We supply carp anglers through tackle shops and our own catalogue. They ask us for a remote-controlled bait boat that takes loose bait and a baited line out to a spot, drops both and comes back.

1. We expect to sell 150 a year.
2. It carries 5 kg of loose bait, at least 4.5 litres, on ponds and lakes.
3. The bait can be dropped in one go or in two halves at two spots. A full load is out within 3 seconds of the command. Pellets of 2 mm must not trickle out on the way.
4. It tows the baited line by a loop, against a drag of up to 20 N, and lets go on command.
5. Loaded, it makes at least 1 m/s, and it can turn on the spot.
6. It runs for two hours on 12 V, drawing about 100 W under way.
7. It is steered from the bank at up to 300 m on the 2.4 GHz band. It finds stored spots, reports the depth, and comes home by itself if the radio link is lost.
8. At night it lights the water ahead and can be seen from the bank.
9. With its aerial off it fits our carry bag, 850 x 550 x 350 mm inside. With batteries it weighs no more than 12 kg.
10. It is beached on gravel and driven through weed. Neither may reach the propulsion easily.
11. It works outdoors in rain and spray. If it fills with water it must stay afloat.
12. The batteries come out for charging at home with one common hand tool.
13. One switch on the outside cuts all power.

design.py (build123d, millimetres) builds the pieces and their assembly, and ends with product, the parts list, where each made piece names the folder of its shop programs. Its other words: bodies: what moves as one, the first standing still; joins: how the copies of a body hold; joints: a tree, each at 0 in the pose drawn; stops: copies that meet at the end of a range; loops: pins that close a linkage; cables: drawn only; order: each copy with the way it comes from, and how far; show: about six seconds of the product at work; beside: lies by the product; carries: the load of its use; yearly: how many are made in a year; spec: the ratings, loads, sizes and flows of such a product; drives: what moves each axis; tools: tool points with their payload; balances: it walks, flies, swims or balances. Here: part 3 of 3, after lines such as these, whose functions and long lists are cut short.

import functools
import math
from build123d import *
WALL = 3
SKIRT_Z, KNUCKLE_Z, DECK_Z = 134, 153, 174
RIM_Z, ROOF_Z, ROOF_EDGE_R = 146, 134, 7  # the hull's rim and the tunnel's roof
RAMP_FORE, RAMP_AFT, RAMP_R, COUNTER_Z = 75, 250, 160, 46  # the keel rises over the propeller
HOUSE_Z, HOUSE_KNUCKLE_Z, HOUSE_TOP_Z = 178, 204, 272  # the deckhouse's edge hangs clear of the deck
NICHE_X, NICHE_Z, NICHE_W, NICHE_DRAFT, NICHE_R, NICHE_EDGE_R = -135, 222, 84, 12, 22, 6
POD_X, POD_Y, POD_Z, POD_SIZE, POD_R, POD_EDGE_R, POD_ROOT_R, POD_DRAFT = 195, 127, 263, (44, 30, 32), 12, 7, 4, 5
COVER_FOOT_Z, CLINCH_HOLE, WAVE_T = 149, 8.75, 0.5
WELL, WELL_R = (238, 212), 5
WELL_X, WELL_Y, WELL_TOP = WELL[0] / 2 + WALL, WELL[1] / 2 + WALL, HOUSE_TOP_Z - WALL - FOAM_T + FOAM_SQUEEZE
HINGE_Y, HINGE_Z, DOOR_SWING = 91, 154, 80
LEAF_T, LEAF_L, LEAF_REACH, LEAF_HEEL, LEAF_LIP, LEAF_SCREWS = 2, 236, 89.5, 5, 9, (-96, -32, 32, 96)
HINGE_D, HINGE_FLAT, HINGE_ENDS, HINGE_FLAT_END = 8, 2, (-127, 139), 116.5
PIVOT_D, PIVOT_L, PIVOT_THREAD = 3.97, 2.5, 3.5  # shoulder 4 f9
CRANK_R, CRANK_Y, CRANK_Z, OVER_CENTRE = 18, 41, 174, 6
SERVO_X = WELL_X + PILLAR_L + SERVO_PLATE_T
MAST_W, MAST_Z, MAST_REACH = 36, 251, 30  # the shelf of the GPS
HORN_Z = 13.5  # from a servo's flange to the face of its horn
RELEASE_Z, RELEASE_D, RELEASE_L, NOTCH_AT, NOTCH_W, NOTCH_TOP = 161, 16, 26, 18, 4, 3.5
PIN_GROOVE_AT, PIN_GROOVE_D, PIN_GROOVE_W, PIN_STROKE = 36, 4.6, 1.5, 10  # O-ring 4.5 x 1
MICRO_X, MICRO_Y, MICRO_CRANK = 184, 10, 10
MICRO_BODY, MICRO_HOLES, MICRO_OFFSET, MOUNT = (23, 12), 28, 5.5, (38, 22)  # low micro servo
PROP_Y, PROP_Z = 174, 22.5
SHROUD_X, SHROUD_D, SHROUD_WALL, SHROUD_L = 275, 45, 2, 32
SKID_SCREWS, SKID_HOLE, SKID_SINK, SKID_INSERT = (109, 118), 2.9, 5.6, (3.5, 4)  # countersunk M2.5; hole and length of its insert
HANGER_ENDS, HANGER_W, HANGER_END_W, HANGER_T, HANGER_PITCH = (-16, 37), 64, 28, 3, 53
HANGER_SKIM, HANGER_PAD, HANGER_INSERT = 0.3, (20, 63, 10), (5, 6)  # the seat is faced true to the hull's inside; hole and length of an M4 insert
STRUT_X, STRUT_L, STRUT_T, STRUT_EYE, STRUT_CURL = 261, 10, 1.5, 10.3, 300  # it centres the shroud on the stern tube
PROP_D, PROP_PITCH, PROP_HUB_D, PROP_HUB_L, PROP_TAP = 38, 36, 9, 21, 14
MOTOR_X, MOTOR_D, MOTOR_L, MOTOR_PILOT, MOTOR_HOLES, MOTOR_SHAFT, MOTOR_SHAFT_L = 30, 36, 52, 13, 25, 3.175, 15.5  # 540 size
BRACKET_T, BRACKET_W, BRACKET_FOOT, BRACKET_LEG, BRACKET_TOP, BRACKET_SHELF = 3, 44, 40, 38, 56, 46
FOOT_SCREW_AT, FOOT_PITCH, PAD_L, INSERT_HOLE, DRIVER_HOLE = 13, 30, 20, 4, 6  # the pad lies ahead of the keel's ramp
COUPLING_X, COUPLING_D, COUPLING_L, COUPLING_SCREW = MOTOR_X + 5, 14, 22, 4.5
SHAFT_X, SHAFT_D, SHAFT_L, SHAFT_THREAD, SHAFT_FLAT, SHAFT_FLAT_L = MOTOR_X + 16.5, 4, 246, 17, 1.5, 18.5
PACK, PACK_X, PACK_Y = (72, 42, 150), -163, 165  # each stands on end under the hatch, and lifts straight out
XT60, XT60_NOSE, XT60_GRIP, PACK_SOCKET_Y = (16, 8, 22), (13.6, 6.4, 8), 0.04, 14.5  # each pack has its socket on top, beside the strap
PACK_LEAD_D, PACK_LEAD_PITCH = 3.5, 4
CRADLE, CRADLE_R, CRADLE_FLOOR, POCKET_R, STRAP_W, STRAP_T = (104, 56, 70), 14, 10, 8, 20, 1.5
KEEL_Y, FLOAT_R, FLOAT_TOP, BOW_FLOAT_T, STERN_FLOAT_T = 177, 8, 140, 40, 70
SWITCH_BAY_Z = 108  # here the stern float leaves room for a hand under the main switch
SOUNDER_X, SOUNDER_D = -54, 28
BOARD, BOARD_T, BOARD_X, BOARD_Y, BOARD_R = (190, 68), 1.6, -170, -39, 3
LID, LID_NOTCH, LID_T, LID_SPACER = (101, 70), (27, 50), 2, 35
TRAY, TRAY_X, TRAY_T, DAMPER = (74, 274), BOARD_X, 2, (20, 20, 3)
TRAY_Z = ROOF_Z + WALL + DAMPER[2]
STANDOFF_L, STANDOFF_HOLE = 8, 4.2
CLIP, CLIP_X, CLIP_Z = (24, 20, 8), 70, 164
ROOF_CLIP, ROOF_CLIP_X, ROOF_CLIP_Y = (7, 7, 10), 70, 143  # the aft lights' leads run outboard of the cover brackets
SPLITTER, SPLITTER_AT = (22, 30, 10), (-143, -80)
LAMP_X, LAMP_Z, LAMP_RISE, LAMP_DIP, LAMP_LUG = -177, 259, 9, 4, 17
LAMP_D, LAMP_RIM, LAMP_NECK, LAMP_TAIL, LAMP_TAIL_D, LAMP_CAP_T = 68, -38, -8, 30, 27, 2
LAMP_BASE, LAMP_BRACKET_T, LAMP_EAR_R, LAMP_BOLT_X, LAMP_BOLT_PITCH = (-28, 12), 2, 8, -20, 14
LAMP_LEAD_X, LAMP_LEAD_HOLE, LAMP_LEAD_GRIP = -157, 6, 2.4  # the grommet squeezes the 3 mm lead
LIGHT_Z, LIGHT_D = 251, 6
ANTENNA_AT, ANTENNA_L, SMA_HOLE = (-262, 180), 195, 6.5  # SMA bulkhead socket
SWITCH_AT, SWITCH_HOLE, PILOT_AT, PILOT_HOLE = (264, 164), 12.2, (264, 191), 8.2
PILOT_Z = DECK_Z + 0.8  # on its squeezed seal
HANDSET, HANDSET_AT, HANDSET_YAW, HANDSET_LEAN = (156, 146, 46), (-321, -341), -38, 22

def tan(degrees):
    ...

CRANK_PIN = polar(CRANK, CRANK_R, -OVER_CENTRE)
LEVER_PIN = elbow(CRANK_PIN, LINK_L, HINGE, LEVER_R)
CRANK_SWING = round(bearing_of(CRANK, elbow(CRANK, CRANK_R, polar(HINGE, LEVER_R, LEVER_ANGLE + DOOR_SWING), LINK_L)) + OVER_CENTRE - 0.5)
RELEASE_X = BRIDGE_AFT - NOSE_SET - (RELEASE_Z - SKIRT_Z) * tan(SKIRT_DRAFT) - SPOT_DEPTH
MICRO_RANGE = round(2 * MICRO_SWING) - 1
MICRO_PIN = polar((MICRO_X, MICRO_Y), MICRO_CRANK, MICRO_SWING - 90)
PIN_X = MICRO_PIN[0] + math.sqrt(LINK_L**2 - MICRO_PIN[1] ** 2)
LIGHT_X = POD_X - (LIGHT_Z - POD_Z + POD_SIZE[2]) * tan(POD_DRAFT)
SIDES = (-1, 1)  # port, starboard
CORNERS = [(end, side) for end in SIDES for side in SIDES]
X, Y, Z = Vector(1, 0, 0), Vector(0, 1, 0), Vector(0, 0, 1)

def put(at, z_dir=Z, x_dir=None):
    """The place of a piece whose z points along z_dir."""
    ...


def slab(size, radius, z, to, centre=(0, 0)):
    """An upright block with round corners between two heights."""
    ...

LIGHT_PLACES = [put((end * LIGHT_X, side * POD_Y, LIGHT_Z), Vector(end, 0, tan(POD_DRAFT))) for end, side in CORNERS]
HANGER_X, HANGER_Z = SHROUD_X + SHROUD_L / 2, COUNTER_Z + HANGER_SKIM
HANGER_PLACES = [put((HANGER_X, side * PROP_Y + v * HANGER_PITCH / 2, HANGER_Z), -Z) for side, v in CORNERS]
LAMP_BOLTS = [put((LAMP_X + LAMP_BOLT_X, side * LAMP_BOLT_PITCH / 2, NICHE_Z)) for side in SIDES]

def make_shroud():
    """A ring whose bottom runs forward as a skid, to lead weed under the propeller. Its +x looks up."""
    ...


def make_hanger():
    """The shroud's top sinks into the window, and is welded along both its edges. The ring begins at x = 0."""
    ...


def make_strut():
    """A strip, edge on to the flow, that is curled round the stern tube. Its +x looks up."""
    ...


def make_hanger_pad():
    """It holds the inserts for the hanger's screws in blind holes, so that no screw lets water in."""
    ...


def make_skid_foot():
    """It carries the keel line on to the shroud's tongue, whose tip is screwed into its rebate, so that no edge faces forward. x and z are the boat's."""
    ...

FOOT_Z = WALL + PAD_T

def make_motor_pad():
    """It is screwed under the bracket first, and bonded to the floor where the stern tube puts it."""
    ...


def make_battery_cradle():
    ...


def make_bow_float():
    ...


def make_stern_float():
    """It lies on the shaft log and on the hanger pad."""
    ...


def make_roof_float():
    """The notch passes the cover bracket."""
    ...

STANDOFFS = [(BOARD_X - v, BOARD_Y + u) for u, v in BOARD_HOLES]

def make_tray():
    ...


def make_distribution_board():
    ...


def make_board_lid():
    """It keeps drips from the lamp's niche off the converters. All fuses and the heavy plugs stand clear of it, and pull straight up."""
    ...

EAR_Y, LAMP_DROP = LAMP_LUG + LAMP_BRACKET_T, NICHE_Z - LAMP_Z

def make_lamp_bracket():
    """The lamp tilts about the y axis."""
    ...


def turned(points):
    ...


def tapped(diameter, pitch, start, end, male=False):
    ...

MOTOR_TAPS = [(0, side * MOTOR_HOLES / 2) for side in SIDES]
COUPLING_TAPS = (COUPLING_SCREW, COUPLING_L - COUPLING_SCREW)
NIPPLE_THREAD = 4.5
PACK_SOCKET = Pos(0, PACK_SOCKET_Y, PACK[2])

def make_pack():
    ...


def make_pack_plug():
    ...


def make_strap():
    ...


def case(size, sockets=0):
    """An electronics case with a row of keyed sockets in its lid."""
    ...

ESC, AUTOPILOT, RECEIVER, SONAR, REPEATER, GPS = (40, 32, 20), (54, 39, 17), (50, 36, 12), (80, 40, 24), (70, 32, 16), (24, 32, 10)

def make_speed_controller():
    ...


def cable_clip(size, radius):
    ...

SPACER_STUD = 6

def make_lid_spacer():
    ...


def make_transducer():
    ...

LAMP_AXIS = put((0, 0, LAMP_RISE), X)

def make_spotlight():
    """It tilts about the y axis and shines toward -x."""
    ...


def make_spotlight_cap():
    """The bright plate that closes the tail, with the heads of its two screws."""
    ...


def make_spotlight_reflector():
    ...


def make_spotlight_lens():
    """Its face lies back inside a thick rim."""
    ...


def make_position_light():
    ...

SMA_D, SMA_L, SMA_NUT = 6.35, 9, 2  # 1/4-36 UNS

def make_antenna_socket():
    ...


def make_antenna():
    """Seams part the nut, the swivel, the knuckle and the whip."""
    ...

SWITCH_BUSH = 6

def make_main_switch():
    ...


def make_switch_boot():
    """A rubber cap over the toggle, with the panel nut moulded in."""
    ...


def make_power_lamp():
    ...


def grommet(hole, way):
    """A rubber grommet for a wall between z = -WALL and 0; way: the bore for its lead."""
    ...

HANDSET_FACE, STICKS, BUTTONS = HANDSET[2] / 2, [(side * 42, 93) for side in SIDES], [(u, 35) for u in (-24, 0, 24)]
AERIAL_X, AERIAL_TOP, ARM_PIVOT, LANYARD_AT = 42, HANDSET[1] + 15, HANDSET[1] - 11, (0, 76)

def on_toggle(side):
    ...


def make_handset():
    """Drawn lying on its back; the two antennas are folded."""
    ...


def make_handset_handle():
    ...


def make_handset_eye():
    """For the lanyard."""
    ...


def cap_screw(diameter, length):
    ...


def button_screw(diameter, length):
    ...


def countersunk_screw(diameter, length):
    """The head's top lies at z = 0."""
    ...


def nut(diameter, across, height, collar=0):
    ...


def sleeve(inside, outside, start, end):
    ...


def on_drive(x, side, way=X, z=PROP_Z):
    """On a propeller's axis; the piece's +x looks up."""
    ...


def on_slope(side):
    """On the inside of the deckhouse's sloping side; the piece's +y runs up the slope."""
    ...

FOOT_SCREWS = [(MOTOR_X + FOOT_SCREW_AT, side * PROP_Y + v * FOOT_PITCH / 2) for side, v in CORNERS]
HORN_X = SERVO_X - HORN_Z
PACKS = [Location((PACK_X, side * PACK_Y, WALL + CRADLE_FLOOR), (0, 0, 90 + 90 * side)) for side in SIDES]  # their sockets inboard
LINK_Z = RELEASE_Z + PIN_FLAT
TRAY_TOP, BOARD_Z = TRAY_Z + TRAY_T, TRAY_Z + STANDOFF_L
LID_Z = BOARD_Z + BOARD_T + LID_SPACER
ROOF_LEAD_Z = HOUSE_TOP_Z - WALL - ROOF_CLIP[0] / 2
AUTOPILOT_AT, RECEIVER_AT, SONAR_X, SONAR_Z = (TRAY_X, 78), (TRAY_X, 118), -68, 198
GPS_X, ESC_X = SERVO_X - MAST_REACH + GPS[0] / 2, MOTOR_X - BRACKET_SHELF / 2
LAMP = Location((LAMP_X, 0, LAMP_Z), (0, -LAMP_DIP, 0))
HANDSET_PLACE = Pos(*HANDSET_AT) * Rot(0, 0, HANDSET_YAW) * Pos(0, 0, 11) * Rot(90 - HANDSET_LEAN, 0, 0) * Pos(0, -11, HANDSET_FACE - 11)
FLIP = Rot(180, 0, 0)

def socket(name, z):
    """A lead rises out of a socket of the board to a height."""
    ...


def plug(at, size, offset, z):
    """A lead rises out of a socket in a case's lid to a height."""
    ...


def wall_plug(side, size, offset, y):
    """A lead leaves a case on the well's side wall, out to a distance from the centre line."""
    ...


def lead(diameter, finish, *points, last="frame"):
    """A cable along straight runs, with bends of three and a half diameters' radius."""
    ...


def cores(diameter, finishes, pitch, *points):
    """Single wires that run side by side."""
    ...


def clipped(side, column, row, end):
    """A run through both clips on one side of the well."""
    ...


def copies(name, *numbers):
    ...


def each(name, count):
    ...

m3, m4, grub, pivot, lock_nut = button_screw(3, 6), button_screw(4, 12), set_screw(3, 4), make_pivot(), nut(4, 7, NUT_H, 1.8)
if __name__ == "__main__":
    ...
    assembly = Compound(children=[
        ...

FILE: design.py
        *[on_drive(MOTOR_X + BRACKET_T, side) * Pos(at) * button_screw(3, 8) for side in SIDES for at in MOTOR_TAPS],  # Motor screw
        *[Pos(MOTOR_X + FOOT_SCREW_AT, side * PROP_Y, WALL) * make_motor_pad() for side in SIDES],  # Motor pad
        *[Pos(*at, FOOT_Z) * sleeve(3, INSERT_HOLE, -4, 0) for at in FOOT_SCREWS],  # Insert
        *[Pos(*at, FOOT_Z + BRACKET_T) * m3 for at in FOOT_SCREWS],  # Foot screw
        *[Pos(ESC_X, side * PROP_Y, BRACKET_TOP) * make_speed_controller() for side in SIDES],  # Speed controller
        *[on_drive(SHROUD_X, side) * make_shroud() for side in SIDES],  # Shroud
        *[Pos(SHROUD_X, side * PROP_Y, HANGER_Z - HANGER_T) * make_hanger() for side in SIDES],  # Hanger
        *[on_drive(STRUT_X, side) * make_strut() for side in SIDES],  # Strut
        *[Pos(0, side * PROP_Y, 0) * make_skid_foot() for side in SIDES],  # Skid foot
        *[Pos(x, side * PROP_Y, SHROUD_WALL) * FLIP * sleeve(2.5, SKID_INSERT[0], -SKID_INSERT[1], 0) for side in SIDES for x in SKID_SCREWS],  # Skid insert
        *[Pos(x, side * PROP_Y, 0) * FLIP * countersunk_screw(2.5, 6) for side in SIDES for x in SKID_SCREWS],  # Skid screw
        *[Pos(HANGER_X, side * PROP_Y, COUNTER_Z + WALL) * make_hanger_pad() for side in SIDES],  # Hanger pad
        *[p * Pos(0, 0, HANGER_SKIM - WALL) * sleeve(4, HANGER_INSERT[0], -HANGER_INSERT[1], 0) for p in HANGER_PLACES],  # Hanger insert
        *[p * Pos(0, 0, HANGER_T) * m4 for p in HANGER_PLACES],  # Hanger screw
        # Supply, buoyancy and electronics
        *[Pos(PACK_X, side * PACK_Y, WALL) * make_battery_cradle() for side in SIDES],  # Battery cradle
        *[p * make_pack() for p in PACKS],  # Battery
        *[p * PACK_SOCKET * make_pack_plug() for p in PACKS],  # Pack plug
        *[Pos(PACK_X, side * PACK_Y, WALL) * make_strap() for side in SIDES],  # Battery strap
        *[put((0, side * KEEL_Y + BOW_FLOAT_T / 2, 0), -Y) * make_bow_float() for side in SIDES],  # Bow float
        *[put((0, side * PROP_Y + STERN_FLOAT_T / 2, 0), -Y) * make_stern_float() for side in SIDES],  # Stern float
        *[on_slope(side) * make_roof_float() for side in SIDES],  # Roof float
        Pos(SOUNDER_X, -KEEL_Y, 0) * make_transducer(),  # Transducer-1
        *[Pos(TRAY_X + end * 24, side * 84, ROOF_Z + WALL) * slab(DAMPER, 1, 0, DAMPER[2]) for end, side in CORNERS],  # Damping pad
        Pos(TRAY_X, 0, TRAY_Z) * make_tray(),  # Tray-1
        *[Pos(*at, TRAY_Z) * sleeve(3, STANDOFF_HOLE, 0, STANDOFF_L) for at in STANDOFFS],  # Standoff
        Location((BOARD_X, BOARD_Y, BOARD_Z), (0, 0, 90)) * make_distribution_board(),  # Distribution board-1
        *[Pos(*at, BOARD_Z + BOARD_T) * m3 for at in STANDOFFS[4:]],  # Board screw
        *[Pos(*at, BOARD_Z + BOARD_T) * make_lid_spacer() for at in STANDOFFS[:4]],  # Lid spacer
        Location((BOARD_X, BOARD_Y, LID_Z), (0, 0, 90)) * make_board_lid(),  # Board lid-1
        *[Pos(*at, LID_Z + LID_T) * m3 for at in STANDOFFS[:4]],  # Lid screw
        Pos(*AUTOPILOT_AT, TRAY_TOP) * case(AUTOPILOT, 3),  # Autopilot-1
        Pos(*RECEIVER_AT, TRAY_TOP) * case(RECEIVER, 2),  # Receiver-1
        put((SONAR_X, -WELL_Y, SONAR_Z), -Y) * case(SONAR, 3),  # Sonar unit-1
        put((SONAR_X, WELL_Y, SONAR_Z), Y) * case(REPEATER, 2),  # Sonar repeater-1

        Pos(GPS_X, 0, MAST_Z) * case(GPS),  # GPS-1
        *[put((end * CLIP_X - CLIP[2] / 2, side * (WELL_Y + CLIP[1] / 2), CLIP_Z), X, Z) * cable_clip(CLIP, 3) for end, side in CORNERS],  # Cable clip
        *[put((end * ROOF_CLIP_X - ROOF_CLIP[2] / 2, side * ROOF_CLIP_Y, ROOF_LEAD_Z), X, Z) * cable_clip(ROOF_CLIP, 1) for end, side in CORNERS],  # Roof clip
        put((*SPLITTER_AT, HOUSE_TOP_Z - WALL), -Z) * case(SPLITTER),  # Light splitter-1
        # Deck fittings
        Pos(LAMP_X, 0, LAMP_Z) * make_lamp_bracket(),  # Lamp bracket-1
        LAMP * make_spotlight(),  # Spotlight-1
        LAMP * LAMP_AXIS * make_spotlight_reflector(),  # Spotlight reflector-1
        LAMP * LAMP_AXIS * make_spotlight_lens(),  # Spotlight lens-1
        LAMP * LAMP_AXIS * make_spotlight_cap(),  # Spotlight cap-1
        LAMP * LAMP_AXIS * Pos(0, 0, LAMP_TAIL) * turned([(0, 0), (4.5, 0), (4.5, 3.2, 3), (0, 3.2)]),  # Spotlight boot-1
        *[put((LAMP_X, side * EAR_Y, LAMP_Z), Y * side) * sleeve(5.3, 10, 0, WAVE_T) for side in SIDES],  # Tilt washer
        *[put((LAMP_X, side * (EAR_Y + WAVE_T), LAMP_Z), Y * side) * cap_screw(5, 10) for side in SIDES],  # Tilt screw
        *[p * Pos(0, 0, LAMP_BRACKET_T) * m4 for p in LAMP_BOLTS],  # Lamp screw
        *[p * Pos(0, 0, -WALL) * FLIP * lock_nut for p in LAMP_BOLTS],  # Lamp nut
        Pos(LAMP_LEAD_X, 0, NICHE_Z) * grommet(LAMP_LEAD_HOLE, LAMP_LEAD_GRIP),  # Lamp grommet-1
        *[p * make_position_light() for p in LIGHT_PLACES],  # Position light
        Pos(*ANTENNA_AT, DECK_Z) * make_antenna_socket(),  # Antenna socket-1
        Pos(*ANTENNA_AT, DECK_Z) * sleeve(6.4, 12, 0, 1.6),  # Antenna washer-1
        Pos(*ANTENNA_AT, DECK_Z + 1.6) * nut(SMA_D, 8, SMA_NUT),  # Antenna nut-1
        Pos(*ANTENNA_AT, DECK_Z + SMA_L - 5) * make_antenna(),  # Antenna-1
        Pos(*SWITCH_AT, DECK_Z) * make_main_switch(),  # Main switch-1
        Pos(*SWITCH_AT, DECK_Z) * make_switch_boot(),  # Switch boot-1
        Pos(*PILOT_AT, PILOT_Z) * make_power_lamp(),  # Power lamp-1
        Pos(*PILOT_AT, DECK_Z) * sleeve(8, 12, 0, 1),  # Power lamp seal-1
        Pos(*PILOT_AT, DECK_Z - WALL) * FLIP * nut(8, 13, 4),  # Power lamp nut-1
        HANDSET_PLACE * make_handset(),  # Handset-1
        HANDSET_PLACE * Pos(0, HANDSET[1] - 30, -HANDSET_FACE - 4) * make_handset_handle(),  # Handset handle-1
        *[HANDSET_PLACE * Pos(*at, HANDSET_FACE + 10.5) * turned([(0, 0), (2, 0), (2, 8), (3, 9), (3, 12), (2.5, 12.5), (3, 13), (3, 16, 1), (0, 16)]) for at in STICKS],  # Handset stick
        *[HANDSET_PLACE * Pos(*at, HANDSET_FACE - 1.5) * turned([(0, 0), (5, 0), (5, 2, 0.6), (0, 2)]) for at in BUTTONS],  # Handset button
        *[HANDSET_PLACE * Pos(u, 58, HANDSET_FACE) * turned([(0, 0), (1.3, 0), (1.3, 0.8, 0.3), (0, 0.8)]) for u in (-12, -4, 4, 12)],  # Handset indicator
        HANDSET_PLACE * Pos(*LANYARD_AT, HANDSET_FACE - 1.5) * make_handset_eye(),  # Handset eye-1
        *[HANDSET_PLACE * on_toggle(side) * turned([(0, 5), (1.2, 5), (1.6, 13, 1), (0, 13)]) for side in SIDES],  # Handset toggle
        *[HANDSET_PLACE * put((side * 7, ARM_PIVOT, HANDSET_FACE + 3), X * side) * turned([(0, 0), (2.8, 0), (2.8, 3, 1.2), (0, 3)]) for side in SIDES],  # Handset pivot
    ])


def made(name, material, finish, **more):
    return {name: {"folder": name.lower().replace(" ", "_"), "material": material, "finish": finish, **more}}


def bought(name, what, finish=None, grams=None, **more):
    return {name: {"bought": what, **({"finish": finish} if finish else {}), **({"grams": grams} if grams else {}), **more}}


def standard(what, *names):
    return {name: {"bought": what, "finish": "stainless steel"} for name in names}


def step(names, way, travel):
    return {"put": [names] if isinstance(names, str) else names, "from": [round(v, 3) for v in way], "travel": travel}


def via(names, *moves):
    return {"put": [names] if isinstance(names, str) else names, "path": [list(m) for m in moves]}


def group(name, first, *steps):
    return {"group": name, "steps": [{"put": [first] if isinstance(first, str) else first}, *steps]}


def laid_in(names, how):
    return {"put": names, "in_place": how}


def hinge(name, on, moves, at, axis, **more):
    return {"name": name, "type": "hinge", "on": on, "moves": moves, "at": list(at), "axis": list(axis), **more}


GREEN, STEEL, ALUMINIUM = "#3f9420 paint", "stainless steel", "aluminium"
MOTOR = "waterproof brushless motor 3650 (540 size), 650 kV, 12 V 100 W"
SERVO = "waterproof servo 5 V, metal gears, potentiometer, 2 N m, with aluminium arm"
MICRO_SERVO = "low-profile micro servo 5 V, metal gears, potentiometer, 0.25 N m, with aluminium arm"
SPOTLIGHT = "LED spotlight 12 V 5 W, IP67"
RADIO = "2.4 GHz ten-channel handset with its battery"
HANDS = list(zip((1, 2), SIDES, ("port", "starboard")))  # copy number, side, name
LIFT = (0, 0, 200)
LAMP_PARTS = ["Spotlight-1", "Spotlight reflector-1", "Spotlight lens-1", "Spotlight cap-1", "Spotlight boot-1"]
HANDSET_PARTS = ["Handset-1", "Handset handle-1", "Handset eye-1", *each("Handset stick", 2), *each("Handset button", 3), *each("Handset indicator", 4), *each("Handset toggle", 2), *each("Handset pivot", 2)]


def drive_steps(n, side, hand):
    """One propeller drive. Motor, bearing and seal are built up on their bracket, which slides on to the stern tube, and off it for service.
    The propeller is jammed against its locknut on the bench, and goes in through the shroud on its shaft."""
    pair = (2 * n - 1, 2 * n)
    return [group(f"{hand} hanger pad", f"Hanger pad-{n}", step(copies("Hanger insert", *pair), -Z, 8)), step([f"@{hand} hanger pad"], Z, 160),
            step(f"Shaft log-{n}", Z, 160),
            group(f"{hand} tube", f"Stern tube-{n}", step(f"Stern bush-{n}", X, 14)), step(f"@{hand} tube", X, 270),
            group(f"{hand} foot", f"Skid foot-{n}", step(copies("Skid insert", *pair), -Z, 8)),
            group(f"{hand} shroud", f"Shroud-{n}", step(f"Hanger-{n}", Z, 10), step(f"Strut-{n}", -X, 20), step(f"@{hand} foot", Z, 15), step(copies("Skid screw", *pair), -Z, 10)),
            step(f"@{hand} shroud", X, 250), step(copies("Hanger screw", *pair), -Z, 50),
            group(f"{hand} housing", f"Bearing housing-{n}", step(f"Shaft seal-{n}", X, 25), step(f"Tube seal-{n}", X, 8), step([f"Bearing outer ring-{n}", f"Bearing inner ring-{n}"], -X, 8), step(f"Grease nipple-{n}", Z, 15)),
            group(f"{hand} pad", f"Motor pad-{n}", step(copies("Insert", *pair), Z, 6)),
            group(f"{hand} motor", f"Motor bracket-{n}", step([f"Motor-{n}", f"Motor rotor-{n}"], -X, 70), step(copies("Motor screw", *pair), X, 50),
                  step(f"Coupling-{n}", X, 40), step(f"Set screw-{3 * n - 2}", Z, 40), step(f"@{hand} housing", X, 10), step(copies("Housing screw", *pair), X, 35),
                  step(f"@{hand} pad", -Z, 10), step(copies("Foot screw", *pair), Z, 50), step(f"Speed controller-{n}", Z, 10)),
            via(f"@{hand} motor", (-13, 0, 0), LIFT), step(f"Shaft collar-{n}", Z, 140),
            group(f"{hand} propeller shaft", f"Propeller shaft-{n}", step(f"Thrust ring-{n}", X, 25), step(f"Propeller locknut-{n}", X, 25), step(f"{hand.title()} propeller-1", X, 25)),
            step(f"@{hand} propeller shaft", X, 310), step(copies("Set screw", 3 * n - 1, 3 * n), Z, 140)]


def bracket_steps(n, side, hand):
    """One cover bracket on the well's side."""
    three = range(3 * n - 2, 3 * n + 1)
    return [group(f"{hand} cover bracket", f"Cover bracket-{n}", step(f"Clinch nut-{n}", -Z, 30)), step(f"@{hand} cover bracket", Y * side, 10),
            step(copies("Bracket screw", *three), Y * side, 40), via(copies("Bracket nut", *three), (0, -10 * side, 0), LIFT)]


def door_steps(n, side, hand):
    """One door leaf on its shaft, in the well."""
    return [*[s for name, k, end in (("End bush", n, -1), ("Door bush", n + 2, 1)) for s in (
                group(f"bush {k}", f"{name}-{n}", step(f"Bush seal-{k}", X * end, 18)), via(f"@bush {k}", (-18 * end, 0, 0), LIFT), step(f"Bush nut-{k}", X * end, 15))],
            group(f"{hand} door shaft", f"Door shaft-{n}", step(f"Door seal-{n}", X, 20)), step(f"@{hand} door shaft", X, 270),
            step(f"Door leaf-{n}", Z, 130), step(copies("Leaf screw", *range(4 * n - 3, 4 * n + 1)), Z, 130),
            via(f"Hinge hood-{n}", (0, 0, 20), (0, -12 * side, 0), LIFT), step(f"Door lever-{n}", X, 12), step(f"Lever screw-{n}", Z, 20)]


def servo_steps(n, side, hand):
    return [step([f"Door servo-{n}"], X, 30), step(copies("Servo screw", *range(4 * n - 3, 4 * n + 1)), X, 35)]


RED, BLACK = "red rubber", "black rubber"
PACK_TOP, ESC_FORE, ESC_Z = WALL + CRADLE_FLOOR + PACK[2], ESC_X - ESC[0] / 2, BRACKET_TOP + 7
SPLITTER_Z, BLADE_Z, SERVO_BACK = HOUSE_TOP_Z - WALL - SPLITTER[2], DECK_Z - WALL - 26, SERVO_X + 29


def drive_cables(n, side, hand):
    """Pack to board, board to speed controller, controller to motor, and board to door servo."""
    arch, inlet = PACK_TOP + XT60[2] + 17, (PACK_X, side * (PACK_Y - PACK_SOCKET_Y))
    pack, power = socket(f"{hand} pack", arch if side < 0 else 189), socket(f"{hand} power", 175)
    signal, servo = socket(f"{hand} signal", 181), socket(f"{hand} servo", 181)
    (x, _, z), y, rear, corner = pack[1], side * PROP_Y, MOTOR_X - MOTOR_L + 8, side * (WELL_Y + 6.5)
    return [*cores(PACK_LEAD_D, (RED, BLACK), (PACK_LEAD_PITCH, 0, 0), *pack, *([] if side < 0 else [(x, 100, z)]), (*inlet, arch), (*inlet, PACK_TOP + XT60_NOSE[2])),
            *cores(3, (RED, BLACK), (2.4, -2.4 * side, 2.4), *power, (-131, power[1][1] + side * 12, 174), (-131, side * 108, 174), (-129, side * 133, 150), (-108, side * 143, 144),
                   (ESC_FORE - 52, side * 150, 110), (ESC_FORE - 21, y, ESC_Z), (ESC_FORE, y, ESC_Z)),
            lead(3, BLACK, *signal, (-131, signal[1][1], 181), (-131, side * 108, 181), (-126, side * 137, 160), (-100, side * 135, 152), (ESC_FORE - 52, side * 140, 100),
                 (ESC_FORE - 21, y - side * 10, ESC_Z), (ESC_FORE, y - side * 10, ESC_Z)),
            *cores(2.5, (RED, "yellow rubber", BLACK), (3, 0, 0), (ESC_X - 10, y + side * ESC[1] / 2, ESC_Z), (ESC_X - 10, y + side * 38, ESC_Z), (rear, y + side * 38, PROP_Z), (rear, y + side * MOTOR_D / 2, PROP_Z)),
            lead(3, BLACK, *servo, (-126, servo[1][1], 181), (-126, corner, 181), *clipped(side, 1, 1, 200), (200, side * CRANK_Y, CRANK_Z - 5), (SERVO_BACK, side * CRANK_Y, CRANK_Z - 5))]


def switch_lead(end, z, column, row):
    """From the board to a blade of the main switch, which its receptacle meets from below."""
    start, blade = [Vector(p) + Y * end * 3.6 for p in socket("main switch", z)], (SWITCH_AT[0] + end * 9, SWITCH_AT[1])
    run, low = clipped(1, column, row, 190), SWITCH_BAY_Z + 6 - 2 * end
    return lead(3.5, RED, *start, (-208.5, start[1].Y + 22, z), (-208.5, run[0][1], z), (-135, run[0][1], z), *run, (215, 160 - 7 * end, low + 30), (228, blade[1], low), (*blade, low), (*blade, BLADE_Z))


def light_lead(end, side):
    """From the splitter under the roof to a position light; the starboard ones pass under the niche. All rise with the deckhouse."""
    x, y, z, run_y = SPLITTER_AT[0] + 6 * end, SPLITTER_AT[1] + 8 * side, LIGHT_Z - 3, side * ROOF_CLIP_Y
    way = [(x, y, 240)] if side < 0 else [(x, y, 211), (x, 100, 211), (x, 110, 244)]
    on = [(x + 22, run_y, ROOF_LEAD_Z), (145, run_y, ROOF_LEAD_Z), (166, side * POD_Y, z)] if end > 0 else [(x - 8, side * POD_Y, z)]
    return lead(3, BLACK, (x, y, SPLITTER_Z), *way, *on, (end * (LIGHT_X - 9), side * POD_Y, LIGHT_Z - 1))


product = {
    "name": "Big Dropper remote-controlled catamaran bait boat",
    "yearly": 150,
    "pieces": {
        **made("Hull", "ABS", GREEN), **made("Deck", "ABS", GREEN), **made("Deckhouse", "ABS", GREEN), **made("Hopper well", "ABS", GREEN),
        **made("Well collar", "ABS", "black plastic"), **made("Cover ledge", "ABS", "black plastic"), **made("Well gasket", "foam", "black foam"),
        **made("Rubber washer", "rubber EPDM", "black rubber"), **made("Cover washer", "stainless steel 303", STEEL), **made("Cover bracket", "aluminium 5052-H32", ALUMINIUM),
        **made("Hopper rod", "stainless steel 303", STEEL), **made("Divider", "stainless steel 304", STEEL), **made("Door leaf", "aluminium 5052-H32", ALUMINIUM),
        **made("Deck post", "ABS", "black plastic"), **made("Hinge hood", "ABS", GREEN), **made("Board lid", "ABS", "black plastic"),
        **made("Stern bush", "phosphor bronze", "bronze"), **made("Strut", "stainless steel 304", STEEL), **made("Hanger pad", "ABS", "black plastic"),
        **made("Door shaft", "stainless steel 303", STEEL), **made("Door bush", "acetal (POM)", "black plastic"), **made("End bush", "acetal (POM)", "black plastic"),
        **made("Door lever", "aluminium 5052-H32", ALUMINIUM), **made("Link", "brass C260", "brass"), **made("Pillar", "aluminium 6061-T6", ALUMINIUM),
        **made("Servo bracket", "aluminium 5052-H32", ALUMINIUM), **made("Release tube", "ABS", "white plastic"), **made("Release pin", "stainless steel 303", STEEL),
        **made("Servo mount", "ABS", "black plastic"), **made("Shaft log", "ABS", "black plastic"), **made("Stern tube", "brass C260", "brass"),
        **made("Bearing housing", "aluminium 6061-T6", ALUMINIUM), **made("Propeller shaft", "stainless steel 316", STEEL), **made("Shaft collar", "brass C360", "brass"),
        **made("Thrust ring", "acetal (POM)", "black plastic"), **made("Motor bracket", "aluminium 5052-H32", ALUMINIUM), **made("Motor pad", "ABS", "black plastic"),
        **made("Shroud", "stainless steel 304", STEEL), **made("Hanger", "stainless steel 304", STEEL), **made("Skid foot", "ABS", "black plastic"),
        **made("Battery cradle", "foam", "grey foam"), **made("Bow float", "foam", "white foam"), **made("Stern float", "foam", "white foam"), **made("Roof float", "foam", "white foam"),
        **made("Tray", "aluminium 5052-H32", ALUMINIUM), **made("Distribution board", "FR4", "green"), **made("Lamp bracket", "aluminium 5052-H32", "black paint"),
        **standard("ISO4762 M6x25", "Cover screw"), **standard("ISO4762 M5x10 with thread lock", "Tilt screw"), **standard("ISO7380 M4x12 with nylon patch", "Hanger screw"),
        **standard("ISO7380 M4x12", "Rod screw", "Lamp screw"), **standard("ISO7380 M4x8 with nylon patch", "Divider screw"),
        **standard("ISO7380 M4x10 with nylon patch", "Bracket screw"), **standard("ISO7380 M4x40 with nylon patch", "Plate screw"),
        **standard("ISO7380 M3x6 with thread lock", "Leaf screw", "Board screw"), **standard("ISO7380 M3x8 with thread lock", "Motor screw"),
        **standard("ISO7380 M3x6 with nylon patch", "Servo screw", "Foot screw", "Housing screw", "Lid screw"),
        **standard("ISO4026 M3x4 with thread lock", "Set screw"), **standard("ISO4026 M4x6 with thread lock", "Lever screw"),
        **standard("TAPPING 2.2x6.5", "Mount screw"), **standard("ISO10642 M2.5x6 with nylon patch", "Skid screw"),
        **standard("DIN1587 M4", "Bracket nut", "Divider nut", "Pillar nut"), **standard("ISO10511 M4", "Lamp nut"), **standard("ISO4032 M4", "Propeller locknut"),
        **standard("ISO4035 M14x1.5", "Bush nut"), **standard("ISO4035 M8x0.75", "Power lamp nut"),
        **standard("DIN137 M5", "Tilt washer"), **standard("DIN137 M4", "Spring washer"),  # wave washers, drawn pressed flat
        **standard("CLINCH M6", "Clinch nut"), **standard("ISO7089 M6", "Antenna washer"), **standard("STANDOFF M3x8", "Standoff"),
        **standard("BEARING 624 stainless, with rubber seals", "Bearing outer ring", "Bearing inner ring"),
        **bought("Insert", "INSERT M3x4"), **bought("Hanger insert", "INSERT M4x6"), **bought("Skid insert", "INSERT M2.5x4"),
        **bought("Shaft seal", "rotary lip seal 4 x 9 x 3, NBR, with stainless spring", "black rubber", 0.4, material="rubber NBR"),
        **bought("Grease nipple", "stainless grease nipple with ball valve, M5 taper thread", STEEL, 2.5, threads=[tapped(5, 0.8, (0, 0, 0), (0, 0, -NIPPLE_THREAD), True)]),
        **bought("Lid spacer", f"aluminium hexagon spacer M3 x {LID_SPACER}, male and female, thread lock", ALUMINIUM, 2.5,
                 threads=[tapped(3, 0.5, (0, 0, 0), (0, 0, -SPACER_STUD), True), tapped(3, 0.5, (0, 0, LID_SPACER), (0, 0, LID_SPACER - 8))]),
        **bought("Cover gasket", "self-adhesive hollow D-profile 10 x 10, EPDM sponge, 1.6 m", "black foam", 30, material="foam"),
        **bought("Bush seal", "rubber sealing washer 13.6 x 19 x 1.2", "black rubber", 0.3, material="rubber EPDM"),
        **bought("Tube seal", "ORING 10x1.5"), **bought("Door seal", "ORING 6x1.5"), **bought("Pin seal", "ORING 4.5x1"), **bought("Screw seal", "ORING 6x1"),
        **{name: {"bought": "stainless shoulder screw 4 x 2.5, M3, thread lock", "finish": STEEL, "grams": 1.3, "threads": [tapped(3, 0.5, (0, 0, 0), (0, 0, -PIVOT_THREAD), True)]}
           for name in ("Crank pivot", "Lever pivot", "Pin pivot")},
        **bought("Motor", MOTOR, "black paint", 135, threads=[tapped(3, 0.5, (*at, 0), (*at, -6)) for at in MOTOR_TAPS]), **bought("Motor rotor", MOTOR, STEEL, 55),
        **bought("Coupling", "jaw coupling 14 x 22 with elastomer spider, bores 3.175 and 4", ALUMINIUM, 8,
                 threads=[tapped(3, 0.5, (COUPLING_D / 2, 0, z), (SHAFT_D / 2, 0, z)) for z in COUPLING_TAPS]),
        **{f"{hand.title()} propeller": {"bought": f"brass boat propeller {PROP_D} mm, three blades, {way} hand, M4, thread lock", "finish": "brass", "material": "brass", "grams": 14,
                                         "threads": [tapped(SHAFT_D, 0.7, (0, 0, 0), (0, 0, PROP_TAP))]} for hand, way in (("port", "left"), ("starboard", "right"))},
        **bought("Speed controller", "reversible brushless speed controller 12 V 30 A, waterproof", "#b02a20 plastic", 55),
        **bought("Door servo", SERVO, "black plastic", 58), **bought("Door crank", SERVO, ALUMINIUM, 6, threads=[tapped(3, 0.5, (CRANK_R, 0, HORN_Z), (CRANK_R, 0, HORN_Z - PIVOT_THREAD))]),
        **bought("Release servo", MICRO_SERVO, "black plastic", 12),
        **bought("Release crank", MICRO_SERVO, ALUMINIUM, 2, threads=[tapped(3, 0.5, (MICRO_CRANK, 0, HORN_Z), (MICRO_CRANK, 0, HORN_Z - PIVOT_THREAD))]),
        **bought("Battery", "lithium-ion battery 11.1 V 13 Ah with protection board, thermistor, XT60 socket and pull tab", "#2456b0 plastic", 820),
        **bought("Pack plug", "XT60 plug with grip sheath, 30 A", "yellow plastic", 4, material="PA6"),
        **bought("Battery strap", "hook-and-loop strap 20 x 650 with buckle", "black fabric", 13, material="fabric"),
        **bought("Transducer", "flush sonar transducer 200 kHz, potted", "black plastic", 60, material="ABS"),
        **bought("Damping pad", "double-sided adhesive damping pad 20 x 20 x 3", "black rubber", 1, material="rubber"),
        **bought("Autopilot", "autopilot 5 V 2 W with gyro and accelerometers", "dark grey plastic", 45),
        **bought("Receiver", "2.4 GHz receiver with telemetry, 5 V 1 W", "black plastic", 25),
        **bought("Sonar unit", "wireless sonar module 12 V 3 W", "grey plastic", 160), **bought("Sonar repeater", "wireless sonar repeater 12 V 2 W", "white plastic", 70),
        **bought("GPS", "GPS receiver with compass, 5 V 0.3 W", "black plastic", 15),
        **bought("Cable clip", "adhesive cable clip 24 x 20", "black plastic", 1, material="PA6"), **bought("Roof clip", "adhesive cable clip 7 x 7", "black plastic", 0.3, material="PA6"),
        **bought("Light splitter", "potted five-way lead splitter with keyed plug, 12 V 2 A", "black plastic", 8),
        **bought("Spotlight", SPOTLIGHT, "black paint", 110, threads=[tapped(5, 0.8, (0, side * LAMP_LUG, 0), (0, side * (LAMP_LUG - 9), 0)) for side in SIDES]),
        **bought("Spotlight reflector", SPOTLIGHT, "chrome", 8), **bought("Spotlight lens", SPOTLIGHT, "clear", 14),
        **bought("Spotlight cap", SPOTLIGHT, ALUMINIUM, 4), **bought("Spotlight boot", SPOTLIGHT, "black rubber", 0.3),
        **bought("Lamp grommet", "sealing grommet 6, for a 3 mm lead", "black rubber", 0.5, material="rubber EPDM"), **bought("Blind grommet", "blind rubber grommet 10", "black rubber", 1, material="rubber EPDM"),
        **bought("Position light", "LED 3 mm in chrome holder, 12 V 0.2 W", "chrome", 2),
        **bought("Antenna socket", "SMA bulkhead socket", "brass", 4, threads=[tapped(SMA_D, 0.706, (0, 0, -WALL), (0, 0, SMA_L), True)]),
        **bought("Antenna nut", "SMA panel nut 1/4-36", "brass", 0.5, threads=[tapped(SMA_D, 0.706, (0, 0, 0), (0, 0, SMA_NUT))]),
        **bought("Antenna", "whip antenna 2.4 GHz 5 dBi, SMA", "black plastic", 22, threads=[tapped(SMA_D, 0.706, (0, 0, 0), (0, 0, 5))]),
        **bought("Main switch", "toggle switch 12 V 25 A, M12", "black plastic", 28, threads=[tapped(12, 0.75, (0, 0, -WALL), (0, 0, SWITCH_BUSH), True)]),
        **bought("Switch boot", "sealing boot with panel nut M12", "black rubber", 5, threads=[tapped(12, 0.75, (0, 0, 0), (0, 0, SWITCH_BUSH))]),
        **bought("Power lamp", "red panel LED 8 mm, 2 V 20 mA", "#e01822 plastic", 3, threads=[tapped(8, 0.75, (0, 0, 0), (0, 0, -14), True)]),
        **bought("Power lamp seal", "rubber sealing washer 8 x 12 x 1", "black rubber", 0.1, material="rubber EPDM"),
        **bought("Handset", RADIO, "black plastic", 500), **bought("Handset handle", RADIO, STEEL, 12), **bought("Handset stick", RADIO, "dark grey paint", 2),
        **bought("Handset button", RADIO, STEEL, 1), **bought("Handset indicator", RADIO, "#4a90ff plastic"),
        **bought("Handset eye", RADIO, STEEL, 1), **bought("Handset toggle", RADIO, STEEL, 0.4), **bought("Handset pivot", RADIO, STEEL, 0.6),
    },
    "bodies": {
        "frame": ["Hull-1"],
        **{f"{hand} shaft": [f"{hand.title()} propeller-1", *(f"{name}-{n}" for name in ("Propeller shaft", "Motor rotor", "Coupling", "Shaft collar", "Bearing inner ring", "Thrust ring", "Propeller locknut")),
                             *copies("Set screw", 3 * n - 2, 3 * n - 1, 3 * n)] for n, side, hand in HANDS},
        **{f"{hand} leaf": [*(f"{name}-{n}" for name in ("Door leaf", "Door shaft", "Door seal", "Door lever", "Lever screw", "Lever pivot")),
                            *copies("Leaf screw", *range(4 * n - 3, 4 * n + 1))] for n, side, hand in HANDS},
        **{f"{hand} crank": [f"Door crank-{n}", f"Crank pivot-{n}"] for n, side, hand in HANDS},
        **{f"{hand} link": [f"Link-{n}"] for n, side, hand in HANDS},
        "release crank": ["Release crank-1", "Crank pivot-3"], "release link": ["Link-3"], "release pin": ["Release pin-1", "Pin seal-1", "Pin pivot-1"],
        "spotlight": [*LAMP_PARTS, *each("Tilt screw", 2), *each("Tilt washer", 2)],
    },
    "joins": [
        # ABS is bonded with methacrylate; the deck's seam, metal and foam with polyurethane
        *[[name, "Hull-1", "glue"] for name in ["Deck-1", "Hopper well-1", "Servo mount-1", "Transducer-1", *each("Deck post", 4),
                                                *(c for name in ("Well collar", "Shaft log", "Skid foot", "Motor pad", "Hanger pad", "Battery cradle", "Bow float") for c in each(name, 2))]],
        *[[name, "Hopper well-1", "glue"] for name in each("Well collar", 2) + each("Hinge hood", 2)], *[[name, "Deck-1", "glue"] for name in ["Release tube-1", *each("Deck post", 4)]],
        *[[name, "Deckhouse-1", "glue"] for name in each("Position light", 4) + each("Roof float", 2) + each("Cover ledge", 2)],
        *[join for n, side, hand in HANDS for join in (
            [f"Stern tube-{n}", f"Shaft log-{n}", "glue"], [f"Cover bracket-{n}", "Hopper well-1", "glue"], [f"Shroud-{n}", f"Hanger-{n}", "weld"], [f"Strut-{n}", f"Hanger-{n}", "weld"],
            [f"Clinch nut-{n}", f"Cover bracket-{n}", "press"], [f"Stern bush-{n}", f"Stern tube-{n}", "press"],
            [f"Bearing outer ring-{n}", f"Bearing housing-{n}", "press"], [f"Shaft seal-{n}", f"Bearing housing-{n}", "press"])],
        *[[name, "Tray-1", "press"] for name in each("Standoff", 6)], *[[name, "Servo bracket-1", "press"] for name in each("Pillar", 4)],
        *[["Cover gasket-1", name, "glue"] for name in each("Cover ledge", 2)], ["Well gasket-1", "Deckhouse-1", "glue"], ["Light splitter-1", "Deckhouse-1", "glue"], ["GPS-1", "Servo bracket-1", "glue"],
        *[[name, "Deckhouse-1", "glue"] for name in each("Roof clip", 4)],
        *[[name, "Hopper well-1", "glue"] for name in ["Sonar unit-1", "Sonar repeater-1", *each("Cable clip", 4)]],
        *[[name, "Tray-1", "glue"] for name in ["Autopilot-1", "Receiver-1", *each("Damping pad", 4)]], *[[name, "Hull-1", "glue"] for name in each("Damping pad", 4)],
        *[join for n, side, hand in HANDS for join in ([f"Speed controller-{n}", f"Motor bracket-{n}", "glue"], [f"Stern float-{n}", f"Shaft log-{n}", "glue"])],
        *[[name, "Deck-1", "glue"] for name in ("Antenna socket-1", "Antenna washer-1", "Main switch-1")], *[[name, "Deckhouse-1", "glue"] for name in ("Lamp bracket-1", "Lamp grommet-1")],
        *[[name, "Hopper well-1", "glue"] for name in each("Spring washer", 2) + each("Divider screw", 4) + each("Pillar nut", 4) + each("Bracket nut", 6)],
        *[[name, "Spotlight-1", "glue"] for name in ["Spotlight lens-1", "Spotlight cap-1", *each("Tilt screw", 2)]], ["Spotlight boot-1", "Spotlight cap-1", "glue"],
        *[[f"{insert}-{k}", f"{pad}-{(k + 1) // 2}", "press"] for insert, pad in (("Insert", "Motor pad"), ("Hanger insert", "Hanger pad"), ("Skid insert", "Skid foot")) for k in range(1, 5)],  # knurled and melted in
        *[[f"Pack plug-{n}", f"Battery-{n}", "press"] for n, side, hand in HANDS],  # a push fit, pulled by hand
        *[[f"Battery strap-{n}", f"Battery cradle-{n}", "tie"] for n, side, hand in HANDS],  # closed by hook and loop
    ],
    "joints": [
        *[hinge(f"{hand} propeller", "frame", f"{hand} shaft", (SHROUD_X, side * PROP_Y, PROP_Z), X * -side) for n, side, hand in HANDS],
        *[joint for n, side, hand in HANDS for joint in (
            hinge(f"{hand} door servo", "frame", f"{hand} crank", (HORN_X, side * CRANK_Y, CRANK_Z), X * side, range=[0, CRANK_SWING]),
            hinge(f"{hand} door link", f"{hand} crank", f"{hand} link", (HORN_X, side * CRANK_PIN[0], CRANK_PIN[1]), X * side),
            hinge(f"{hand} door", "frame", f"{hand} leaf", (0, side * HINGE_Y, HINGE_Z), X * side, range=[-0.2, DOOR_SWING]))],  # it lifts a little at dead centre
        hinge("release servo", "frame", "release crank", (MICRO_X, MICRO_Y, LINK_Z), -Z, range=[0, MICRO_RANGE]),
        hinge("release link", "release crank", "release link", (*MICRO_PIN, LINK_Z), Z),
        {"name": "line release", "type": "slide", "on": "frame", "moves": "release pin", "at": [RELEASE_X, 0, RELEASE_Z], "axis": [-1, 0, 0], "range": [0, PIN_STROKE]},
        hinge("spotlight tilt", "frame", "spotlight", (LAMP_X, 0, LAMP_Z), Y, range=[-5, 105], holds_by=["Tilt washer-1", "Lamp bracket-1"]),  # as far as the niche lets it
    ],
    "loops": [*[{"between": [f"{hand} link", f"{hand} leaf"], "at": [HINGE_ENDS[1] + PIVOT_L / 2, side * LEVER_PIN[0], LEVER_PIN[1]], "axis": [1, 0, 0]} for n, side, hand in HANDS],
              {"between": ["release link", "release pin"], "at": [PIN_X, 0, LINK_Z + PIVOT_L / 2], "axis": [0, 0, 1]}],
    "stops": [{"joint": f"{hand} door servo", "at": 0, "between": [f"Link-{n}", f"Pillar-{n}"]} for n, side, hand in HANDS],
    "drives": [*[{"joint": f"{hand} propeller", "by": [f"Motor-{n}", f"Motor rotor-{n}"], "rated": 0.05, "peak": 0.1, "speed": 6500 * 6} for n, side, hand in HANDS],
               *[{"joint": f"{hand} door servo", "by": [f"Door servo-{n}", f"Door crank-{n}"], "rated": 1, "peak": 2, "speed": 300} for n, side, hand in HANDS],
               {"joint": "release servo", "by": ["Release servo-1", "Release crank-1"], "rated": 0.1, "peak": 0.25, "speed": 400}],
    "tools": [{"on": f"Door leaf-{n}", "at": [0, side * WELL[1] / 4, HINGE_Z + HINGE_FLAT + LEAF_T], "payload_kg": 2.5} for n, side, hand in HANDS],
    "carries": [{"on": each("Door leaf", 2), "newtons": 49}],
    "balances": True,  # it swims
    "beside": HANDSET_PARTS,
    # Rails: VBAT, two packs of 11.1 V 13 Ah, each behind 20 A and an ideal diode, so that neither can feed the other; the boat's plug is pulled off the top of each, and it is lifted out and charged through the same socket.
    #   +12V, VBAT through the main switch (25 A), which stops everything; from it, each behind a fuse of its own: a motor rail for each side (10 A; 7 A at peak torque),
    #   SERVO_12V (5 A; 2.8 A with all three stalled), SONAR_12V (2 A), LIGHTS_12V (2 A) and PILOT_12V (2 A).
    #   Each servo has a 5 V converter of its own: 3 A for a door (2.5 A stalled), 1 A for the release (0.7 A stalled); a fourth gives +5V_PILOT, 1 A.
    # Motors: a 30 A speed controller each (1.5 mm2 pair in, three phases out), set by the autopilot through a signal lead; neutral without signal.
    # Door and release servos: 5 V and the autopilot's pulse through a three-core lead each; each holds its own potentiometer.
    # Autopilot: +5V_PILOT, five pulses, battery voltage and light switch through the board's ten-core lead; it feeds and reads GPS and receiver.
    # Receiver: coax to the antenna socket. Sonar unit and repeater: SONAR_12V and a data lead; transducer: the sonar unit's screened lead.
    # Spotlight and position lights: LIGHTS_12V and the board's MOSFET, through the splitter's plug. Power lamp: PILOT_12V through 1.2 kohm.
    # Only the packs' own leads cross the room above the packs, and no lead runs over a fuse.
    # The other plugs and the cores of sheathed leads are not drawn
    "cables": [
        *[cable for hand in HANDS for cable in drive_cables(*hand)],
        switch_lead(-1, 185, 2, 0), switch_lead(1, 180, 3, -1),
        lead(3, BLACK, *socket("power lamp", 176), (-189, 10, 176), (-189, 131, 176), (-130, 131, 176), *clipped(1, 3, 1, 170), (230, PILOT_AT[1], 145), (*PILOT_AT, 145), (*PILOT_AT, PILOT_Z - 14)),
        lead(3, BLACK, *socket("release servo", 169), (-138, 62, 166), (-138, WELL_Y + 6.5, 156), *clipped(1, 1, -1, MICRO_X - MICRO_OFFSET), (MICRO_X - MICRO_OFFSET, 60, 145),
             (MICRO_X - MICRO_OFFSET, MICRO_Y + MICRO_BODY[1] / 2, 145)),
        lead(3, BLACK, *socket("autopilot", 173), *plug(AUTOPILOT_AT, AUTOPILOT, (-16, 0), 173)[::-1]),
        lead(3, BLACK, *plug(AUTOPILOT_AT, AUTOPILOT, (16, 0), 169), *plug(RECEIVER_AT, RECEIVER, (11, 0), 169)[::-1]),
        lead(3, BLACK, *plug(AUTOPILOT_AT, AUTOPILOT, (0, 0), 197.5), (-137, -WELL_Y - 11, 197.5), (-120, -WELL_Y - 11, 190), *clipped(-1, 2, 0, GPS_X), (GPS_X, -WELL_Y - 11, 225), (GPS_X, -60, MAST_Z + 5), (GPS_X, -GPS[1] / 2, MAST_Z + 5)),
        lead(2.5, BLACK, *plug(RECEIVER_AT, RECEIVER, (-11, 0), 163), (-215, 130, 160), (-240, ANTENNA_AT[1], 148), (*ANTENNA_AT, 148), (*ANTENNA_AT, DECK_Z - WALL - 12)),
        lead(3, BLACK, *socket("sonar", 193.5), (-131, -30, 193.5), (-131, -130, 188), (-110, -152, SONAR_Z), *wall_plug(-1, SONAR, -24, 152)[::-1]),
        lead(3, BLACK, *socket("repeater", 193.5), (-131, 20, 193.5), (-131, 124, 193.5), (-106, 144, SONAR_Z), *wall_plug(1, REPEATER, -16, 144)[::-1]),
        lead(3, BLACK, *wall_plug(-1, SONAR, 0, 148), (-84, -146, 208), (-114, -142, 208), (-127, -118, 208), (-127, 118, 208), (-112, 136, 208), (-70, 140, 208), *wall_plug(1, REPEATER, 16, 142)[::-1]),
        lead(3, BLACK, *wall_plug(-1, SONAR, 24, 148), (SONAR_X + 24, -178, 160), (SOUNDER_X, -205, 130), (SOUNDER_X, -205, 75), (SOUNDER_X, -KEEL_Y, 48), (SOUNDER_X, -KEEL_Y, 26)),
        # A loop on the board's lid lets the deckhouse be lifted until the plug is in reach
        lead(3, BLACK, *socket("lights", 175), (-160, -12, 175), (-160, 68, 175), (-160, 68, 201.5), (*SPLITTER_AT, 201.5), (*SPLITTER_AT, SPLITTER_Z)),
        lead(3, BLACK, (SPLITTER_AT[0], SPLITTER_AT[1] + 12, SPLITTER_Z), (SPLITTER_AT[0], SPLITTER_AT[1] + 12, 206), (LAMP_LEAD_X, 0, 206), (LAMP_LEAD_X, 0, NICHE_Z + 9),
             (LAMP_LEAD_X + 2, 14, NICHE_Z + 20), (LAMP_LEAD_X + 2, 4, LAMP_Z - 2.5), last="spotlight"),
        *[light_lead(end, side) for end, side in CORNERS],
    ],
    "order": [
        {"put": ["Hull-1"]},
        *[s for hand in HANDS for s in drive_steps(*hand)],
        step(["Transducer-1", *each("Deck post", 4), *each("Bow float", 2), *each("Stern float", 2)], Z, 170),
        group("servos", "Servo bracket-1", step(each("Pillar", 4), -X, 10), *[s for hand in HANDS for s in servo_steps(*hand)], step(each("Door crank", 2), -X, 35), step(each("Link", 2), -X, 25),
              step(each("Crank pivot", 2), -X, 25), step("GPS-1", Z, 10)),

        group("hopper", "Hopper well-1", step("Well collar-1", (X + Y).normalized(), 30), step("Well collar-2", -(X + Y).normalized(), 30),
              *[s for hand in HANDS for s in bracket_steps(*hand)], *[s for hand in HANDS for s in door_steps(*hand)], step("Divider-1", Z, 120),
              step(copies("Divider screw", 1, 2), -X, 20), step(copies("Divider screw", 3, 4), X, 25), via(copies("Divider nut", 1, 2), (12, 0, 0), LIFT), via(copies("Divider nut", 3, 4), (-12, 0, 0), LIFT),
              step("Hopper rod-1", Z, 50), *[step(f"{name}-{n}", X * side, 15) for name in ("Spring washer", "Rod screw") for n, side, hand in HANDS],
              step("@servos", X, 40), step(each("Plate screw", 4), X, 75), via(each("Pillar nut", 4), (-12, 0, 0), LIFT), step(each("Lever pivot", 2), X, 20), via("Blind grommet-1", (0, 8, 0), LIFT),
              step(["Sonar unit-1", *copies("Cable clip", 1, 3)], -Y, 30), step(["Sonar repeater-1", *copies("Cable clip", 2, 4)], Y, 30)),
        step("@hopper", Z, 40),
        group("release servo", "Servo mount-1", step(["Release servo-1", "Release crank-1"], Z, 25), step(each("Mount screw", 2), Z, 20)), step("@release servo", Z, 140),
        group("tray", "Tray-1", step(each("Standoff", 6), -Z, 10), step(each("Damping pad", 4), -Z, 5), step("Distribution board-1", Z, 10), step(each("Board screw", 2) + each("Lid spacer", 4), Z, 10),
              step(["Autopilot-1", "Receiver-1"], Z, 25)), step("@tray", Z, 140),
        step(each("Battery cradle", 2), Z, 170), laid_in(each("Battery strap", 2), "threaded"),  # drawn shut; they lie open until the packs are in
        group("pin", "Release pin-1", step("Pin seal-1", X, 35), step("Link-3", Z, 5), step("Pin pivot-1", Z, 10)),
        group("deck", "Deck-1", step("Release tube-1", X, 25), via("@pin", (-50, 0, 0), (0, 0, -50)), step(["Antenna socket-1", "Main switch-1"], -Z, 60), step(["Antenna washer-1", "Power lamp seal-1"], Z, 20), step("Power lamp-1", Z, 20),
              step(["Antenna nut-1", "Switch boot-1"], Z, 15), step("Power lamp nut-1", -Z, 45)),
        step("@deck", Z, 150), step("Crank pivot-3", Z, 110), step("Antenna-1", Z, 10), step("Board lid-1", Z, 100), step(each("Lid screw", 4), Z, 100),
        step(each("Battery", 2), Z, 260), step(each("Pack plug", 2), Z, 110),
        group("lamp", "Lamp bracket-1", step(each("Lamp screw", 2), Z, 60), step(LAMP_PARTS, Z, 50),
              *[s for n, side, hand in HANDS for s in (step(f"Tilt washer-{n}", Y * side, 20), step(f"Tilt screw-{n}", Y * side, 25))]),
        group("deckhouse", "Deckhouse-1", step(["Well gasket-1", "Light splitter-1", *each("Roof clip", 4)], -Z, 100), step(each("Roof float", 2), -Z, 100), step("Lamp grommet-1", Z, 60), step("@lamp", Z, 70), step(each("Lamp nut", 2), -Z, 50),
              step(each("Cover ledge", 2), -Z, 30), step("Cover gasket-1", -Z, 30),
              *[step(f"Position light-{k}", Vector(end, 0, tan(POD_DRAFT)).normalized(), 40) for k, (end, side) in enumerate(CORNERS, 1)]),
        step("@deckhouse", Z, 210),
        *[s for n, side, hand in HANDS for s in (group(f"{hand} washer", f"Cover washer-{n}", step(f"Rubber washer-{n}", -Z, 20), step(f"Screw seal-{n}", Z, 5)), step(f"@{hand} washer", Z, 20), step(f"Cover screw-{n}", Z, 30))],
        step(HANDSET_PARTS, -Y, 100),
    ],
    "show": [{"light": True, "seconds": 0.5},
             {"move": {"port propeller": 1440, "starboard propeller": 1440}, "seconds": 2, "steady": True},
             {"move": {"port door servo": CRANK_SWING, "starboard door servo": CRANK_SWING, "release servo": MICRO_RANGE}, "seconds": 1.2},
             {"move": {"port propeller": 2160, "starboard propeller": 720}, "seconds": 1.2, "steady": True},
             {"move": {"port door servo": 0, "starboard door servo": 0, "release servo": 0, "port propeller": 2880, "starboard propeller": 1440}, "seconds": 1.2}],
    "spec": {"grams": 10000, "volts": 12, "watts": 100, "run_hours": 2, "rpm": 6500, "use": "outdoor, wet"},
}
